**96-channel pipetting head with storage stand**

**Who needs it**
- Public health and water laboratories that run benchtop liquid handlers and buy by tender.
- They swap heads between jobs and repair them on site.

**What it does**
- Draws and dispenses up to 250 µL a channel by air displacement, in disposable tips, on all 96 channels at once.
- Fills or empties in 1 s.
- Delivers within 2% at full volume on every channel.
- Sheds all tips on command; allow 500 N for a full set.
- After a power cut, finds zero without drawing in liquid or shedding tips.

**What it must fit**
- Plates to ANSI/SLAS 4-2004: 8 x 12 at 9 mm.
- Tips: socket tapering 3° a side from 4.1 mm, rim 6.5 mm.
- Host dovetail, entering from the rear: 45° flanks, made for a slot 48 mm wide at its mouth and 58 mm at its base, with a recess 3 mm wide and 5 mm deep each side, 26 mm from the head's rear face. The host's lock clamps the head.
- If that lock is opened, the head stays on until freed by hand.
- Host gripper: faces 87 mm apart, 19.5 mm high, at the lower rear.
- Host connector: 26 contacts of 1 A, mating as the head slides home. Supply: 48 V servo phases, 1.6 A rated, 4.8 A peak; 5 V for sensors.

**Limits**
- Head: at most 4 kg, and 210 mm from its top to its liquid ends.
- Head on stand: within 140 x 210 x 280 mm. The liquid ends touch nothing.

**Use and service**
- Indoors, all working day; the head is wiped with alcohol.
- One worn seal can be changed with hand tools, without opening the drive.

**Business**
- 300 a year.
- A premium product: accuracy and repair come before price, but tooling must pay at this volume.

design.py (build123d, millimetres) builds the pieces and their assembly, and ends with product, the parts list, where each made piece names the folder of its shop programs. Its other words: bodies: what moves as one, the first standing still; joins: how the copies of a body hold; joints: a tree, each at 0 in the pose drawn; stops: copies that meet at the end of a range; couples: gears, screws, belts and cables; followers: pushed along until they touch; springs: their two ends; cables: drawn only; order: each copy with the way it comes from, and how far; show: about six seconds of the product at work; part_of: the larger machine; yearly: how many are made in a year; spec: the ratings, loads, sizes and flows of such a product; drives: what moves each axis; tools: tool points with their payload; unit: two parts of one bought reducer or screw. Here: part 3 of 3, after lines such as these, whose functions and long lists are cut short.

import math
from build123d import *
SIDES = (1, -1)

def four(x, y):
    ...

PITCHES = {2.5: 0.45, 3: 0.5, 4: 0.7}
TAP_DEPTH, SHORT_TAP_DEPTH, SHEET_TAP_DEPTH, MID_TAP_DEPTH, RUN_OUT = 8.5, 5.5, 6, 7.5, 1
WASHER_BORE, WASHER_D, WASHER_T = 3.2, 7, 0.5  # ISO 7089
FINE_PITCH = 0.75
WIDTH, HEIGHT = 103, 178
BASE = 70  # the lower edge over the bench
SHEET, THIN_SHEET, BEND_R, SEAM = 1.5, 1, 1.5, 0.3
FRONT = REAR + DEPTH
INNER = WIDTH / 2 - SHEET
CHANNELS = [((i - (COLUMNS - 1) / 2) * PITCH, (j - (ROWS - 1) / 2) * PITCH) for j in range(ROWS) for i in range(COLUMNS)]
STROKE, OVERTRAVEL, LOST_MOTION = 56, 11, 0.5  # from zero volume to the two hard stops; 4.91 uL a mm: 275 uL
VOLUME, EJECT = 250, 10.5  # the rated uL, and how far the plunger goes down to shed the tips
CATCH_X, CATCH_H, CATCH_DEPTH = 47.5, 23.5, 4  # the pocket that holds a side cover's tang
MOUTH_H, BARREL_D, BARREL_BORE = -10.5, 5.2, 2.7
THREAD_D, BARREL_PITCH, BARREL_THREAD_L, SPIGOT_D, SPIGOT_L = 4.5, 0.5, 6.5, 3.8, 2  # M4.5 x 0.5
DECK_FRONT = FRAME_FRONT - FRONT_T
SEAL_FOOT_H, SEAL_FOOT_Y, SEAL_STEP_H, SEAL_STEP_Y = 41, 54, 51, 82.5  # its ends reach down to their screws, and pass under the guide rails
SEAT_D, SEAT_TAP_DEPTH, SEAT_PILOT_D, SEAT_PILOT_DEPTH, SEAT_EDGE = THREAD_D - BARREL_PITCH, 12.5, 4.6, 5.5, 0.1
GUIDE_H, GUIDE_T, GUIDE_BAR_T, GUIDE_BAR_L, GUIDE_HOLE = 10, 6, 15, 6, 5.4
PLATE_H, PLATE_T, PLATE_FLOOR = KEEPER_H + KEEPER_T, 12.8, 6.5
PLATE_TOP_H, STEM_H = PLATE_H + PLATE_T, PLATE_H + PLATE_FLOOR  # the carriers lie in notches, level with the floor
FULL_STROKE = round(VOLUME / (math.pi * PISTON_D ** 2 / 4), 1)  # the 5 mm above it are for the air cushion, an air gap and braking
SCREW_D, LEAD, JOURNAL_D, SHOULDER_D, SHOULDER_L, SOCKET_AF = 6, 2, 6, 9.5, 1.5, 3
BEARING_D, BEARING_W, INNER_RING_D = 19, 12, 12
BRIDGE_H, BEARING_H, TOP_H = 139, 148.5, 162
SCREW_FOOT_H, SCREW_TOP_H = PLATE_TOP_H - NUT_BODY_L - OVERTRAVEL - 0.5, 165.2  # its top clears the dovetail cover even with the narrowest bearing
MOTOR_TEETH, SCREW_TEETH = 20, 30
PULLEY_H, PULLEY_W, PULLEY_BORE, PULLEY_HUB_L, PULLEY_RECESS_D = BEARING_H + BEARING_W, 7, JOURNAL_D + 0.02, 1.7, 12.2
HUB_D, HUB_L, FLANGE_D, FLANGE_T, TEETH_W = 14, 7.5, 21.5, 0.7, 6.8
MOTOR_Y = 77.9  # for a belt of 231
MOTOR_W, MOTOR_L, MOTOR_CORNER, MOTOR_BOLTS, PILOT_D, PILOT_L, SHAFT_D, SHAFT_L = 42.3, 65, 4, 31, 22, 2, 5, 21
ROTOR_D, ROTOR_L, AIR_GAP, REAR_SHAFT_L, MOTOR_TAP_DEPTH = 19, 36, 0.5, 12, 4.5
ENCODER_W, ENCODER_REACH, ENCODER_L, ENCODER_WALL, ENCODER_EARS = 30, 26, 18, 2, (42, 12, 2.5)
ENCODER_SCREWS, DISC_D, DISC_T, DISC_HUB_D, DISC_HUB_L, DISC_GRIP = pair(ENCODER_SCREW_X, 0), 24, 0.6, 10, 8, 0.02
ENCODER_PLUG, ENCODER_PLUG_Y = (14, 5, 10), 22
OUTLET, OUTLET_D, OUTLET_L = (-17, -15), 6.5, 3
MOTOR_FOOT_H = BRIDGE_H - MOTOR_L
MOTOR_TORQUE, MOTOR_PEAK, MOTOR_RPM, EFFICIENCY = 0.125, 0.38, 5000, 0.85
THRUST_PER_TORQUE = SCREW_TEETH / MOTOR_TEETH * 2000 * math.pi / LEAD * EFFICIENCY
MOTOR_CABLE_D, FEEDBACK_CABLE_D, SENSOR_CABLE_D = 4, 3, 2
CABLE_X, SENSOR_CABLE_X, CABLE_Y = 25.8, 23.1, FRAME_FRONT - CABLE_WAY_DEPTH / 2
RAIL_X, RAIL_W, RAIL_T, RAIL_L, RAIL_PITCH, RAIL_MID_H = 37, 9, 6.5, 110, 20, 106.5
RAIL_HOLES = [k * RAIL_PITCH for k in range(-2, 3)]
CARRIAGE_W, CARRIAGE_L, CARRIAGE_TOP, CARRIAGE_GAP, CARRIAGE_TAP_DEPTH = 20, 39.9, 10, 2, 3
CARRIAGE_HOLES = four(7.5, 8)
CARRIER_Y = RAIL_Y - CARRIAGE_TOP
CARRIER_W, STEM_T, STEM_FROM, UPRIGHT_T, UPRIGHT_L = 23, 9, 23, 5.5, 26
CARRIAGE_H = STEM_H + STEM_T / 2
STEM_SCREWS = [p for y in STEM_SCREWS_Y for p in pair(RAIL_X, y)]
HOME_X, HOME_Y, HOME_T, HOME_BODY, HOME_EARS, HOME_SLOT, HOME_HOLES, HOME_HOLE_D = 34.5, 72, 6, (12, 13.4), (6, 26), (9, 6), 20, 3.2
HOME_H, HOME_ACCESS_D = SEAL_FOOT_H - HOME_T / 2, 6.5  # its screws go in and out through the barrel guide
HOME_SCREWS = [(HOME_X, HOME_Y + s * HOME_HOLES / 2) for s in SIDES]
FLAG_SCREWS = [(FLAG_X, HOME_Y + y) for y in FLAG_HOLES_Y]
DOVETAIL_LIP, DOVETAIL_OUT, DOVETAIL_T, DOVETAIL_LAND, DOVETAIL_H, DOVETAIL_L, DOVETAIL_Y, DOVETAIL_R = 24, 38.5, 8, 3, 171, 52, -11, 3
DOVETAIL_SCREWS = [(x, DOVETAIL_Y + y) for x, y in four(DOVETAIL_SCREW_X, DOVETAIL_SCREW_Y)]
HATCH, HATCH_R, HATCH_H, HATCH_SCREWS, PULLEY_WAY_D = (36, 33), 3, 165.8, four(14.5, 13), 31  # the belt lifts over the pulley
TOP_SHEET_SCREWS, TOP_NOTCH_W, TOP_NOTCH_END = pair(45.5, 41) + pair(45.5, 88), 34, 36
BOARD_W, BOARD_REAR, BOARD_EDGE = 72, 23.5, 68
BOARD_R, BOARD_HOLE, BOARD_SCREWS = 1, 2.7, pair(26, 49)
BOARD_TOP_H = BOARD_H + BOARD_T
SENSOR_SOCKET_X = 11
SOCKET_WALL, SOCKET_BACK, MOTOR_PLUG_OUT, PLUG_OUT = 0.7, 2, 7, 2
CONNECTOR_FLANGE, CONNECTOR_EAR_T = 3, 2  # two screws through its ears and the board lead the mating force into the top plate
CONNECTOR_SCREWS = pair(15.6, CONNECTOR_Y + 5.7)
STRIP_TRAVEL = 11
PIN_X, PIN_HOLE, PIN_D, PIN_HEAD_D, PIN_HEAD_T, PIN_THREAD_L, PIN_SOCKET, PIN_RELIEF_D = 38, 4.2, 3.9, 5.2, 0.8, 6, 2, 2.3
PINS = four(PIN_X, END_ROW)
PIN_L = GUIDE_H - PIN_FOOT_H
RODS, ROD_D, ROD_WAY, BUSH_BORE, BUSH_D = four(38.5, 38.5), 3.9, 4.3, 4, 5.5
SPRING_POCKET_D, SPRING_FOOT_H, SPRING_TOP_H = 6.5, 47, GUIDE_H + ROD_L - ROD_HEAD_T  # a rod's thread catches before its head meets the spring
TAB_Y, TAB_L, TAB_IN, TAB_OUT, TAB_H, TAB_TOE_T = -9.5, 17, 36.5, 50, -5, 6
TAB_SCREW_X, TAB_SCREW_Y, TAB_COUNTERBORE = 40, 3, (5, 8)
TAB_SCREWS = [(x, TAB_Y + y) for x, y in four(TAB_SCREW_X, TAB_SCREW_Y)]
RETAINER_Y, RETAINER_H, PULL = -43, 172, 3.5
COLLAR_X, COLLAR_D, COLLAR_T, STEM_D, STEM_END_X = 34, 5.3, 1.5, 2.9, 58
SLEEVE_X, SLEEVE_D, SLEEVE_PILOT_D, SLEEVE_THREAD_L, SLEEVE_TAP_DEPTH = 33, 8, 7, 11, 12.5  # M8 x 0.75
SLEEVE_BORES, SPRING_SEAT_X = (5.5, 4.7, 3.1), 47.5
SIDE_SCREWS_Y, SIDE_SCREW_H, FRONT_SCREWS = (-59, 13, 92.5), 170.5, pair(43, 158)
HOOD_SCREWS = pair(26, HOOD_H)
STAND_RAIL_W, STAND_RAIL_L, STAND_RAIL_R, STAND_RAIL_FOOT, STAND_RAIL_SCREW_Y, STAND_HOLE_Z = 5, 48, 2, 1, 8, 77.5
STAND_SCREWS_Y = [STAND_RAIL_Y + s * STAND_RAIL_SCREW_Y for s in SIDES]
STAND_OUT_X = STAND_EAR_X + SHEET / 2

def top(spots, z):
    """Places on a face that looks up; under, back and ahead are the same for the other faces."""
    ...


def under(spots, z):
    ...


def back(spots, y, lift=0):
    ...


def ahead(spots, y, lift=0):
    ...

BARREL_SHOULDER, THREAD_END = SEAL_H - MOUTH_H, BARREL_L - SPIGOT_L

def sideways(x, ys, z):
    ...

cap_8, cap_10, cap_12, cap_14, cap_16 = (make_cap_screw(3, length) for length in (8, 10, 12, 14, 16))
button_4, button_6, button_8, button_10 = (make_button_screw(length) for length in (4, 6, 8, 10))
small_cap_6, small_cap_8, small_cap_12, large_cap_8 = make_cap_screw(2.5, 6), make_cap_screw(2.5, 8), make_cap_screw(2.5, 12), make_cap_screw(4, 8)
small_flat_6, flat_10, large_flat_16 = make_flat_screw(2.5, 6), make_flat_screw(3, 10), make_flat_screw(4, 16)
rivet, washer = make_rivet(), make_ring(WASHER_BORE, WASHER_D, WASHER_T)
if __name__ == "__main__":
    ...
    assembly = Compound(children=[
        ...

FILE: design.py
        *[p * cap_14 for p in top(STEM_SCREWS, BASE + STEM_H + STEM_T)],  # Carrier screw
        *[p * cap_8 for p in back([(s * RAIL_X + x, z) for s in SIDES for x, z in CARRIAGE_HOLES], CARRIER_Y - UPRIGHT_T, BASE + CARRIAGE_H)],  # Carriage screw
        *[p * button_6 for p in under(FLAG_SCREWS, BASE + STEM_H - THIN_SHEET)],  # Flag screw
        *[p * cap_12 for p in under(HOME_SCREWS, BASE + SEAL_FOOT_H - HOME_T)],  # Switch screw
        *[p * large_flat_16 for p in top(DOVETAIL_SCREWS, BASE + DOVETAIL_H + DOVETAIL_T)],  # Dovetail screw
        *[p * small_cap_6 for p in top(BOARD_SCREWS, BASE + BOARD_TOP_H)],  # Board screw
        *[p * small_cap_8 for p in top(CONNECTOR_SCREWS, BASE + BOARD_TOP_H + CONNECTOR_EAR_T)],  # Connector screw
        *[p * small_cap_12 for p in under(TAB_SCREWS, BASE + TAB_H + TAB_COUNTERBORE[1])],  # Tab screw
        *[p * button_4 for p in top(HATCH_SCREWS, BASE + HATCH_H + THIN_SHEET)],  # Dovetail cover screw
        *[p * button_6 for p in top(TOP_SHEET_SCREWS, BASE + HEIGHT)],  # Top sheet screw
        *[p * button_6 for p in sideways(WIDTH / 2, SIDE_SCREWS_Y, BASE + SIDE_SCREW_H)],  # Side cover screw
        *[p * button_8 for p in ahead(FRONT_SCREWS + HOOD_SCREWS, FRONT, BASE)],  # Front cover screw
        *[p * washer for p in sideways(STAND_OUT_X, STAND_SCREWS_Y, STAND_HOLE_Z)],  # Stand washer
        *[p * button_8 for p in sideways(STAND_OUT_X + WASHER_T, STAND_SCREWS_Y, STAND_HOLE_Z)],  # Stand screw
    ])


def copies(name, count, first=1):
    return [f"{name}-{k}" for k in range(first, first + count)]


def made(name, material, finish, **more):
    return {name: {"folder": name.lower().replace(" ", "_").replace("-", "_"), "material": material, "finish": finish, **more}}


def thread(male, d, pitch, start, end):
    return {"male": male, "d": d, "pitch": pitch, "from": list(start), "to": list(end)}


def put(names, way=None, travel=None, **more):
    return {"put": [names] if isinstance(names, str) else names, **({"from": list(way), "travel": travel} if way else {}), **more}


def retainer_steps(k, s):
    out, inward = (s, 0, 0), (-s, 0, 0)
    return [{"group": f"retainer {k}", "steps": [put(f"Retainer sleeve-{k}"), put(f"Retainer spring-{k}", inward, 20), put(f"Retainer pin-{k}", inward, 30),
                                                 put(f"Latch pin-{k}", ABOVE, 10), put(f"Retainer knob-{k}", out, 8), put(f"Knob pin-{k}", ABOVE, 10)]},
            put(f"@retainer {k}", out, 35)]


def guide_steps(k, *more):
    return [{"group": f"guide {k}", "steps": [put([f"Guide rail-{k}", f"Carriage-{k}"]), put(f"Carrier-{k}", BEHIND, 10), put(copies("Carriage screw", 4, 4 * k - 3), BEHIND, 12), *more]},
            put(f"@guide {k}", ABOVE, 135)]


def run(*points):
    """A cable's way through the frame: places, with heights over the lower edge, and headings."""
    return [["frame", [x, y, BASE + h], list(way)] for (x, y, h), way in points]

ABOVE, BELOW, BEHIND, AHEAD, RIGHT, LEFT = (0, 0, 1), (0, 0, -1), (0, -1, 0), (0, 1, 0), (1, 0, 0), (-1, 0, 0)
COUNT = len(CHANNELS)
ALLOY, SHEET_ALLOY, STAINLESS = "aluminium 6061-T6", "aluminium 5052-H32", "stainless steel 303"
GREY, CLEAR, WHITE = "#77777c anodised aluminium", "anodised aluminium", "#f1f1ef paint"
MOTOR = "brushless servo motor NEMA 17, 48 V 65 W, 0.125 N m at 5000 rpm, rear shaft with its flat indexed to the magnets"
ENCODER = "optical encoder, wire-saving commutation, 4000 counts, 5 V 100 mA, slotted ears, push-on plastic hub with D-bore"
BALL_SCREW = "ball screw 6 x 2 with preloaded flange nut SFK0602, 2.4 kN static, end machined, with collar"
GUIDE = "miniature linear guide MGN9H, rail 110 tapped M4 from below"
BEARING = "double-row axial angular contact ball bearing ZKLN0619-2Z, 6 x 19 x 12, preloaded, 6.1 kN static"
PLUGS = {"Motor": "Micro-Fit 3.0 header and keyed plug, 4-way, 8.5 A", "Feedback": "JST PH header and keyed plug, 8-way, 2 A", "Sensor": "JST PH header and keyed plug, 3-way, 2 A"}
STANDARD = {"ISO2338 3x8": ["Rear dowel", "Front dowel", "Top dowel", "Dovetail dowel", "Keeper dowel"],
            "ISO4762 M4x8": ["Rail screw"], "ISO4762 M3x8": ["Motor screw", "Carriage screw"], "ISO4762 M3x10": ["Rear screw", "Bridge screw"],
            "ISO4762 M3x12": ["Deck screw", "Switch screw"], "ISO4762 M3x14": ["Carrier screw"], "ISO4762 M3x16": ["Post screw"],
            "ISO4762 M2.5x6": ["Board screw", "Encoder screw"], "ISO4762 M2.5x8": ["Connector screw"], "ISO4762 M2.5x12": ["Tab screw"],
            "ISO10642 M2.5x6": ["Bearing cap screw"], "ISO10642 M3x10": ["Keeper screw"], "ISO10642 M4x16": ["Dovetail screw"],
            "ISO7380 M3x4": ["Dovetail cover screw"], "ISO7380 M3x6": ["Flag screw", "Top sheet screw", "Side cover screw"],
            "ISO7380 M3x8": ["Front cover screw", "Stand screw"], "ISO7380 M3x10": ["Nut screw", "Bridge front screw"], "ISO4026 M3x4": ["Motor pulley set screw"],
            "ISO4035 M6x0.75": ["Locknut"], "ISO7089 M3": ["Strap washer", "Stand washer"], "RIVET 3x3.5": ["Strap rivet"]}
PLUG_H, CABLE_BEND = BOARD_TOP_H + 2.6, 3 * MOTOR_CABLE_D
LOOP_H, LOOP_Y = MOTOR_FOOT_H - ENCODER_L - ENCODER_PLUG[2], MOTOR_Y + ENCODER_PLUG_Y
LEAD_X, LEAD_Y, LEAD_H = OUTLET[0], MOTOR_Y + OUTLET[1], MOTOR_FOOT_H - OUTLET_L
LEAD_R, RISE_H, RISE_IN = (CABLE_Y - LEAD_Y) / 2, 55, 6  # the cables rise beside the encoder, and swing out into their ways under the motor
LOOP_R = (CABLE_X - RISE_IN) / 2
SENSOR_LEAD_X = HOME_X + HOME_EARS[0] / 2 - HOME_BODY[0] + SENSOR_CABLE_D


def cable_way(x):
    """From beside the encoder, up the front plate and back under the top plate's arch."""
    return [((x - math.copysign(RISE_IN, x), CABLE_Y, RISE_H), ABOVE), ((x, CABLE_Y, MOTOR_FOOT_H), ABOVE),
            ((x, CABLE_Y, PLUG_H - CABLE_BEND), ABOVE), ((x, CABLE_Y - CABLE_BEND, PLUG_H), BEHIND)]


product = {
    "name": "96-channel pipetting head on its stand",
    "yearly": 300,
    "part_of": "benchtop liquid handler",
    "pieces": {
        **made("Rear plate", ALLOY, GREY), **made("Front plate", ALLOY, CLEAR),
        **made("Top plate", ALLOY, GREY, threads=[thread(False, SLEEVE_D, FINE_PITCH, (s * INNER, RETAINER_Y, RETAINER_H - TOP_H), (s * (INNER - SLEEVE_TAP_DEPTH), RETAINER_Y, RETAINER_H - TOP_H)) for s in SIDES]),
        **made("O-ring plate", ALLOY, CLEAR, threads=[thread(False, THREAD_D, BARREL_PITCH, (x, y, SEAT_PILOT_DEPTH), (x, y, SEAT_TAP_DEPTH)) for x, y in CHANNELS]),
        **made("Barrel guide", ALLOY, GREY, threads=[thread(False, 3, PITCHES[3], (x, y, 0), (x, y, GUIDE_T)) for x, y in PINS]),
        **made("Dovetail rail", STAINLESS, "stainless steel"), **made("Side tab", ALLOY, GREY),
        **made("Barrel", "PPSU", "#c2ab84 plastic", threads=[thread(True, THREAD_D, BARREL_PITCH, (0, 0, THREAD_END), (0, 0, THREAD_END - BARREL_THREAD_L))]),
        **made("Piston", "stainless steel 316", "polished stainless steel"),
        **made("Keeper", ALLOY, CLEAR), **made("Piston plate", ALLOY, CLEAR), **made("Carrier", ALLOY, CLEAR),
        **made("Piston pad", "foam", "black foam"),  # firm microcellular polyurethane, 0.5 MPa at 30%
        **made("Home flag", "stainless steel 304", "stainless steel"),
        # The cap is of spring-hard sheet: its reliefs leave two narrow arms, which carry the clamp and the thrust on the top stop
        **made("Drive bridge", ALLOY, CLEAR), **made("Bearing cap", "stainless spring steel 301", "stainless steel"), **made("Screw pulley", ALLOY, CLEAR),
        **made("Stripper plate", ALLOY, GREY, threads=[thread(False, 3, PITCHES[3], (x, y, GUIDE_H), (x, y, GUIDE_H - MID_TAP_DEPTH)) for x, y in RODS]),
        **made("Push rod", STAINLESS, "stainless steel", threads=[thread(True, 3, PITCHES[3], (0, 0, -PIN_THREAD_L), (0, 0, 0))]),
        **made("Rod spring", "stainless steel 304", "stainless steel"),
        **made("Guide pin", STAINLESS, "blackened steel", threads=[thread(True, 3, PITCHES[3], (0, 0, PIN_L + PIN_THREAD_L), (0, 0, PIN_L))]),
        **made("Retainer sleeve", STAINLESS, "stainless steel", threads=[thread(True, SLEEVE_D, FINE_PITCH, (0, 0, INNER - SLEEVE_X - SLEEVE_THREAD_L), (0, 0, INNER - SLEEVE_X))]),
        **made("Retainer pin", "stainless steel 420", "stainless steel"), **made("Retainer knob", STAINLESS, "stainless steel"),
        **made("Retainer spring", "stainless steel 304", "stainless steel"),
        **made("Interface board", "FR4", "green plastic"),
        **made("Right cover", SHEET_ALLOY, WHITE), **made("Left cover", SHEET_ALLOY, WHITE), **made("Front cover", SHEET_ALLOY, WHITE),
        **made("Top sheet", SHEET_ALLOY, WHITE), **made("Dovetail cover", SHEET_ALLOY, GREY), **made("Hood", "PA12", "#aeb1b5 plastic"),
        **made("Support label", "PET", "#e6e6e2 plastic"), **made("Rating label", "PET", "#e6e6e2 plastic"),
        **made("Stand", SHEET_ALLOY, WHITE), **made("Right liner", "felt", "black felt"), **made("Left liner", "felt", "black felt"),
        **made("Stand rail", "acetal (POM)", "#dcdee4 plastic"),
        **made("Hook strap", "fabric", "black fabric"), **made("Loop strap", "fabric", "black fabric"),  # hook-and-loop tape
        "O-ring": {"bought": "ORING 2.4x0.7", "material": "rubber FKM", "finish": "black rubber"},
        "Motor": {"bought": MOTOR, "finish": "black paint", "grams": 380,
                  "threads": [thread(False, 3, PITCHES[3], (x, y, 0), (x, y, -MOTOR_TAP_DEPTH)) for x, y in four(MOTOR_BOLTS / 2, MOTOR_BOLTS / 2)]
                  + [thread(False, 2.5, PITCHES[2.5], (x, y, -MOTOR_L), (x, y, MOTOR_TAP_DEPTH - MOTOR_L)) for x, y in ENCODER_SCREWS]},
        "Encoder": {"bought": ENCODER, "finish": "black plastic", "grams": 17}, "Code disc": {"bought": ENCODER, "material": "PC", "finish": "black plastic", "grams": 1},
        "Motor shaft": {"bought": MOTOR, "finish": "steel", "grams": 80},
        "Motor pulley": {"bought": "timing pulley HTD 3M, 20 teeth, bore 5", "material": ALLOY, "finish": "aluminium", "grams": 7,
                         "threads": [thread(False, 3, PITCHES[3], (HUB_D / 2, 0, HUB_L / 2), (SHAFT_D / 2, 0, HUB_L / 2))]},
        "Belt": {"bought": "timing belt HTD 231-3M-6", "material": "rubber CR", "finish": "black rubber", "grams": 3},
        "Ball screw": {"bought": BALL_SCREW, "finish": "steel", "grams": 21, "threads": [thread(True, JOURNAL_D, FINE_PITCH, (0, 0, SCREW_TOP_H - BEARING_H), (0, 0, BEARING_W + PULLEY_HUB_L / 2))]},
        "Ball nut": {"bought": BALL_SCREW, "finish": "steel", "grams": 15},
        "Screw sheath": {"bought": "deep-drawn probe sheath 7 x 0.25 x 75, closed end, flanged", "material": "stainless steel 304", "finish": "stainless steel", "grams": 3.2},
        "Guide rail": {"bought": GUIDE, "finish": "stainless steel", "grams": 42, "threads": [thread(False, 4, PITCHES[4], (0, 0, z), (0, -RAIL_T, z)) for z in RAIL_HOLES]},
        "Carriage": {"bought": GUIDE, "finish": "stainless steel", "grams": 26, "threads": [thread(False, 3, PITCHES[3], (x, -CARRIAGE_TOP, z), (x, CARRIAGE_TAP_DEPTH - CARRIAGE_TOP, z)) for x, z in CARRIAGE_HOLES]},
        "Bearing outer ring": {"bought": BEARING, "finish": "steel", "grams": 13}, "Bearing inner ring": {"bought": BEARING, "finish": "steel", "grams": 7},
        "Rod bush": {"bought": "polymer sleeve bearing 4 x 5.5 x 6", "material": "PA6", "finish": "dark grey plastic", "grams": 0.1},
        **{name: {"bought": "spring pin ISO 8752 1 x 5", "material": "stainless steel 304", "finish": "stainless steel", "grams": 0.03} for name in ("Latch pin", "Knob pin")},
        "Home switch": {"bought": "slotted optical switch 5 V 15 mA with lead", "finish": "black plastic", "grams": 4},
        "Host connector": {"bought": "Mini D Ribbon receptacle, 26-way, 1.27 pitch, right angle, screw ears, 1 A a contact", "finish": "black plastic", "grams": 6},
        **{f"{name} {part}": {"bought": unit, "finish": "black plastic" if name == "Motor" else "white plastic", "grams": 1} for name, unit in PLUGS.items() for part in ("socket", "plug")},
        **{name: {"bought": size, "finish": "stainless steel"} for size, names in STANDARD.items() for name in names},
    },
    "bodies": {
        "frame": ["Rear plate-1"],
        "plunger": ["Piston plate-1", "Keeper-1", "Piston pad-1", "Ball nut-1", "Screw sheath-1", "Home flag-1", *copies("Piston", COUNT), *copies("Carrier", 2), *copies("Carriage", 2), *copies("Keeper screw", 8), *copies("Nut screw", 4),
                    *copies("Carrier screw", 4), *copies("Carriage screw", 8), *copies("Flag screw", 2), *copies("Keeper dowel", 2)],
        "lead screw": ["Ball screw-1", "Screw pulley-1", "Locknut-1", "Bearing inner ring-1"],
        "rotor": ["Motor shaft-1", "Code disc-1", "Motor pulley-1", "Motor pulley set screw-1"],
        "stripper": ["Stripper plate-1", *copies("Push rod", 4), *copies("Rod spring", 4)],
        **{f"{side} retainer": [f"Retainer pin-{k}", f"Retainer knob-{k}", f"Latch pin-{k}", f"Knob pin-{k}"] for k, side in ((1, "right"), (2, "left"))},
    },
    "joins": [
        *[[d, "Barrel guide-1", "press"] for d in copies("Front dowel", 2) + copies("Rod bush", 4)],
        *[[d, "O-ring plate-1", "press"] for d in copies("Front dowel", 2, 3) + copies("Rear dowel", 2)],
        *[[d, "Front plate-1", "press"] for d in copies("Top dowel", 2)],
        *[[d, "Top plate-1", "press"] for d in copies("Dovetail dowel", 2) + ["Rear dowel-3"]],
        *[[d, "Piston plate-1", "press"] for d in copies("Keeper dowel", 2)],
        *[[f"{pin}-{k}", f"{host}-{k}", "press"] for k in (1, 2) for pin, host in (("Latch pin", "Retainer pin"), ("Knob pin", "Retainer pin"), ("Knob pin", "Retainer knob"))],
        *[[name, "Interface board-1", "solder"] for name in ("Host connector-1", "Motor socket-1", "Feedback socket-1", "Sensor socket-1")],
        ["Code disc-1", "Motor shaft-1", "press"],
        ["Screw sheath-1", "Piston plate-1", "glue"],  # set square in a jig; the nut then traps its flange
        ["Support label-1", "Rear plate-1", "glue"], ["Rating label-1", "Rear plate-1", "glue"],
        ["Right liner-1", "Stand-1", "glue"], ["Left liner-1", "Stand-1", "glue"],
        # The straps also hold the head down, closed on each other by their hooks and loops
        ["Rear plate-1", "Stand rail-1", "rests"], ["Rear plate-1", "Stand rail-2", "rests"], ["Front cover-1", "Right liner-1", "rests"], ["Front cover-1", "Left liner-1", "rests"],
    ],
    "joints": [
        {"name": "plunger", "type": "slide", "on": "frame", "moves": "plunger", "at": [0, 0, BASE + PLATE_H], "axis": ABOVE, "range": [-OVERTRAVEL, STROKE]},
        {"name": "lead screw", "type": "hinge", "on": "frame", "moves": "lead screw", "at": [0, 0, BASE + BEARING_H], "axis": ABOVE},
        {"name": "rotor", "type": "hinge", "on": "frame", "moves": "rotor", "at": [0, MOTOR_Y, BASE + BRIDGE_H], "axis": ABOVE},
        {"name": "stripper", "type": "slide", "on": "frame", "moves": "stripper", "at": [0, 0, BASE], "axis": ABOVE, "range": [-STRIP_TRAVEL, 0]},
        *[{"name": f"{side} retainer", "type": "slide", "on": "frame", "moves": f"{side} retainer", "at": [s * INNER, RETAINER_Y, BASE + RETAINER_H], "axis": [s, 0, 0],
           "range": [0, PULL]} for s, side in zip(SIDES, ("right", "left"))],
    ],
    "stops": [
        {"joint": "plunger", "at": STROKE, "between": ["Piston plate-1", "Drive bridge-1"]},
        {"joint": "plunger", "at": -OVERTRAVEL, "between": ["Keeper-1", "O-ring plate-1"]},
        {"joint": "stripper", "at": 0, "between": ["Stripper plate-1", "Barrel guide-1"]},
        {"joint": "stripper", "at": -STRIP_TRAVEL, "between": ["Stripper plate-1", "Guide pin-1"]},
        *[{"joint": f"{side} retainer", "at": place, "between": [f"{piece}-{k}", f"Retainer sleeve-{k}"]}
          for k, side in ((1, "right"), (2, "left")) for place, piece in ((0, "Retainer knob"), (PULL, "Retainer pin"))],
    ],
    "couples": [
        {"follows": "lead screw", "drive": "plunger", "ratio": -360 / LEAD, "between": ["Ball screw-1", "Ball nut-1"], "unit": True},  # clockwise from above draws the pistons up
        {"follows": "rotor", "drive": "lead screw", "between": ["Motor pulley-1", "Screw pulley-1"], "belt": "Belt-1"},
    ],
    "followers": [{"joint": "stripper", "between": ["Push rod-1", "Keeper-1"], "toward": 1}],
    "springs": [
        *[{"copy": name, "from": ["frame", [x, y, BASE + SPRING_FOOT_H]], "to": ["stripper", [x, y, BASE + SPRING_TOP_H]]} for name, (x, y) in zip(copies("Rod spring", 4), RODS)],
        *[{"copy": f"Retainer spring-{k}", "from": ["frame", [s * SPRING_SEAT_X, RETAINER_Y, BASE + RETAINER_H]], "to": [f"{side} retainer", [s * (COLLAR_X + COLLAR_T), RETAINER_Y, BASE + RETAINER_H]]}
          for k, s, side in ((1, 1, "right"), (2, -1, "left"))],
    ],
    "drives": [{"joint": "plunger", "by": ["Motor-1", "Motor shaft-1"], "rated": round(MOTOR_TORQUE * THRUST_PER_TORQUE), "peak": round(MOTOR_PEAK * THRUST_PER_TORQUE),
                "speed": round(MOTOR_RPM / 60 * MOTOR_TEETH / SCREW_TEETH * LEAD), "brake": False}],
    "tools": [{"on": "Piston plate-1", "at": [0, 0, BASE + MOUTH_H], "payload_kg": 0.024}],
    # All supply comes from the host through the connector; its stop button and light curtain cut the amplifier there. There is no brake and no fan.
    # 48 V motor phases from the host's servo amplifier, 1.6 A rated and 4.8 A peak: five contacts of 1 A each, the board, the motor socket, the motor lead (4 x 0.5 mm2 with earth).
    # 5 V from the host, 0.12 A behind a 0.35 A resettable fuse: encoder by the feedback cable (8 cores; at power-up its three pairs give the commutation), home switch by its lead (3 cores),
    # identity memory on the board, which also holds the encoder's commutation offset.
    # Earth: the connector's shell, its two screws and a board screw into the top plate, and the motor lead's fourth core.
    "cables": [
        {"d": MOTOR_CABLE_D, "finish": "black rubber", "through": run(
            ((LEAD_X, LEAD_Y, LEAD_H), BELOW), ((RISE_IN - CABLE_X, LEAD_Y, RISE_H), BELOW), ((RISE_IN - CABLE_X, LEAD_Y + LEAD_R, RISE_H - LEAD_R), AHEAD),
            *cable_way(-CABLE_X), ((-CABLE_X, BOARD_EDGE + MOTOR_PLUG_OUT, PLUG_H), BEHIND))},
        {"d": FEEDBACK_CABLE_D, "finish": "grey rubber", "through": run(
            ((0, LOOP_Y, LOOP_H), BELOW), ((LOOP_R, (LOOP_Y + CABLE_Y) / 2, LOOP_H - LOOP_R), (2 * LOOP_R, CABLE_Y - LOOP_Y, 0)), ((2 * LOOP_R, CABLE_Y, LOOP_H), ABOVE),
            *cable_way(CABLE_X), ((CABLE_X, BOARD_EDGE + PLUG_OUT, PLUG_H), BEHIND))},
        {"d": SENSOR_CABLE_D, "finish": "black rubber", "through": run(
            ((SENSOR_LEAD_X, HOME_Y + HOME_BODY[1] / 2, HOME_H), AHEAD), ((SENSOR_CABLE_X - RISE_IN / 2, DECK_FRONT - RISE_IN / 2, SEAL_FOOT_H), (-1, 1, 1)),
            *cable_way(SENSOR_CABLE_X), ((SENSOR_SOCKET_X, BOARD_EDGE + PLUG_OUT, PLUG_H), BEHIND))},
    ],
    "order": [
        put("Front plate-1"),
        {"group": "barrel guide", "steps": [put("Barrel guide-1"), put(copies("Front dowel", 2), AHEAD, 10), put(copies("Rod bush", 4), ABOVE, 15)]},
        put("@barrel guide", BEHIND, 15),
        {"group": "O-ring plate", "steps": [put("O-ring plate-1"), put(copies("Front dowel", 2, 3), AHEAD, 10), put(copies("Rear dowel", 2), BEHIND, 10)]},
        put("@O-ring plate", BEHIND, 160),
        put(copies("Deck screw", 4), AHEAD, 20),
        put("Stripper plate-1", BELOW, 20), put(copies("Guide pin", 4), BELOW, 30),
        put(copies("Rod spring", 4), ABOVE, 25), put(copies("Push rod", 4), ABOVE, 60),
        {"group": "piston plate", "steps": [put("Piston plate-1"), put(copies("Keeper dowel", 2), BELOW, 10), put("Screw sheath-1", ABOVE, 90)]},
        {"group": "pistons", "steps": [put("Keeper-1"), put(copies("Piston", COUNT), ABOVE, 80), put("Piston pad-1", ABOVE, 5), put("@piston plate", ABOVE, 80),
                                       put(copies("Keeper screw", 8), BELOW, 85)]},
        put("@pistons", ABOVE, 80),
        put(["Ball screw-1", "Ball nut-1"], ABOVE, 45), put(copies("Nut screw", 4), ABOVE, 100),
        *guide_steps(1, put("Home flag-1", BELOW, 10), put(copies("Flag screw", 2), BELOW, 50)), *guide_steps(2),
        # The rails are tightened first, then the carriers, with the setting pins in their holes
        put(copies("Rail screw", 10), AHEAD, 15), put(copies("Carrier screw", 4), ABOVE, 25),
        # The encoder is phased on the bench: 1 A through two phases locks the rotor, the housing is turned in its slots until the U track switches, and its screws are tightened.
        # The last degrees are measured against the back EMF and written to the identity memory
        {"group": "motor", "steps": [put(["Motor-1", "Motor shaft-1"]), put("Motor pulley-1", ABOVE, 20), put("Motor pulley set screw-1", RIGHT, 10),
                                     put(["Encoder-1", "Code disc-1"], BELOW, 15), put(copies("Encoder screw", 2), BELOW, 25)]},
        # The endless belt is laid in with the motor slack in its slots, and tensioned through the top plate's window once both pulleys are on
        {"group": "bridge", "steps": [put("Drive bridge-1"), put(["Bearing outer ring-1", "Bearing inner ring-1"], BELOW, 25), put("Bearing cap-1", BELOW, 10),
                                      put(copies("Bearing cap screw", 4), BELOW, 18), put("@motor", BELOW, 30), put(copies("Motor screw", 4), ABOVE, 30), put("Belt-1", in_place="wound")]},
        # The bridge hangs on the top plate by its two front screws, only snug, and comes down with it
        {"group": "top plate", "steps": [put("Top plate-1"), put("Rear dowel-3", BEHIND, 10), put(copies("Dovetail dowel", 2), ABOVE, 15),
                                         put("@bridge", BELOW, 10), put(copies("Bridge front screw", 2), ABOVE, 30)]},
        put(copies("Top dowel", 2), ABOVE, 10), put("@top plate", ABOVE, 130), put(copies("Post screw", 2), ABOVE, 30),
        put("Rear plate-1", BEHIND, 10), put(copies("Rear screw", 6), BEHIND, 15),
        put("Screw pulley-1", ABOVE, 30), put("Locknut-1", ABOVE, 20),
        # With the frame closed and the plunger wound up, the lead screw centres the bridge; then all six of its screws are tightened
        put(copies("Bridge screw", 4), ABOVE, 30),
        put(copies("Dovetail rail", 2), ABOVE, 12), put(copies("Dovetail screw", 4), ABOVE, 20),
        {"group": "board", "steps": [put("Interface board-1"), put(["Host connector-1", "Motor socket-1", "Feedback socket-1", "Sensor socket-1"], ABOVE, 10)]},
        put("@board", ABOVE, 15), put(copies("Board screw", 2) + copies("Connector screw", 2), ABOVE, 20),
        put(["Motor plug-1", "Feedback plug-1", "Sensor plug-1"], path=[[0, 9, 0], [0, 0, 15]]),
        # The home switch slides in from the side of the closed frame, and is changed the same way
        put("Home switch-1", RIGHT, 30), put(copies("Switch screw", 2), BELOW, 45),
        # Each ring is greased with PFPE and put on its piston; the barrel pushes it up into its cone, and is tightened to 0.071 N m
        put(copies("O-ring", COUNT), BELOW, 65), put(copies("Barrel", COUNT), BELOW, 75),
        put(copies("Side tab", 2), BELOW, 25), put(copies("Tab screw", 4), BELOW, 25),
        # A side cover is laid on, and slid back until its tang has caught
        put("Right cover-1", path=[[0, CATCH_DEPTH, 0], [20, 0, 0]]), put(copies("Side cover screw", 3), RIGHT, 10),
        put("Left cover-1", path=[[0, CATCH_DEPTH, 0], [-20, 0, 0]]), put(copies("Side cover screw", 3, 4), LEFT, 10),
        put("Hood-1", AHEAD, 15), put("Front cover-1", AHEAD, 20), put(copies("Front cover screw", 4), AHEAD, 20),
        # Each sleeve is first tried in its thread, and its pin put in so that less than half a turn back from the floor brings the bevel to the rear
        *retainer_steps(1, 1), *retainer_steps(2, -1),
        put(["Dovetail cover-1", "Top sheet-1"], ABOVE, 20), put(copies("Dovetail cover screw", 4) + copies("Top sheet screw", 4), ABOVE, 20),
        put(["Support label-1", "Rating label-1"], BEHIND, 5),
        {"group": "stand", "steps": [put("Stand-1"), put("Right liner-1", LEFT, 20), put("Left liner-1", RIGHT, 20), put("Stand rail-1", LEFT, 10), put("Stand rail-2", RIGHT, 10),
                                     *[put(copies(name, 2, first), way, 10) for first, way in ((1, RIGHT), (3, LEFT)) for name in ("Stand washer", "Stand screw")]]},
        put("@stand", BELOW, 50),
        put("Hook strap-1", in_place="wound"), put("Loop strap-1", in_place="wound"),
        put("Strap washer-1", RIGHT, 5), put("Strap washer-2", LEFT, 5), put("Strap rivet-1", RIGHT, 10), put("Strap rivet-2", LEFT, 10),
    ],
    "show": [
        {"move": {"plunger": FULL_STROKE}, "seconds": 1.3}, {"move": {"plunger": 0}, "seconds": 1.1},
        {"move": {"plunger": -EJECT}, "seconds": 0.8}, {"move": {"plunger": 0}, "seconds": 0.6},
        *[{"move": {f"{side} retainer": to for side in ("right", "left")}, "seconds": 0.4} for to in (PULL, 0)],
    ],
    "spec": {
        "grams": 3700,
        "size": [120, None, 252], "volts": 48, "watts": 65,
        "mates": [["Motor-1", "NEMA 17"]],
        # Stripping the tips takes 690 N with springs and seals, for less than a second, out of the motor's peak
        "work": [{"drive": "plunger", "by": "motor", "out": "stripper", "travel": EJECT - LOST_MOTION, "newtons": 500, "rated": round(MOTOR_PEAK * THRUST_PER_TORQUE)}],
        "loads": [{"on": "Stripper plate-1", "newtons": 500, "way": ABOVE}, {"on": "Piston plate-1", "newtons": 150, "way": BELOW}],
    },
}
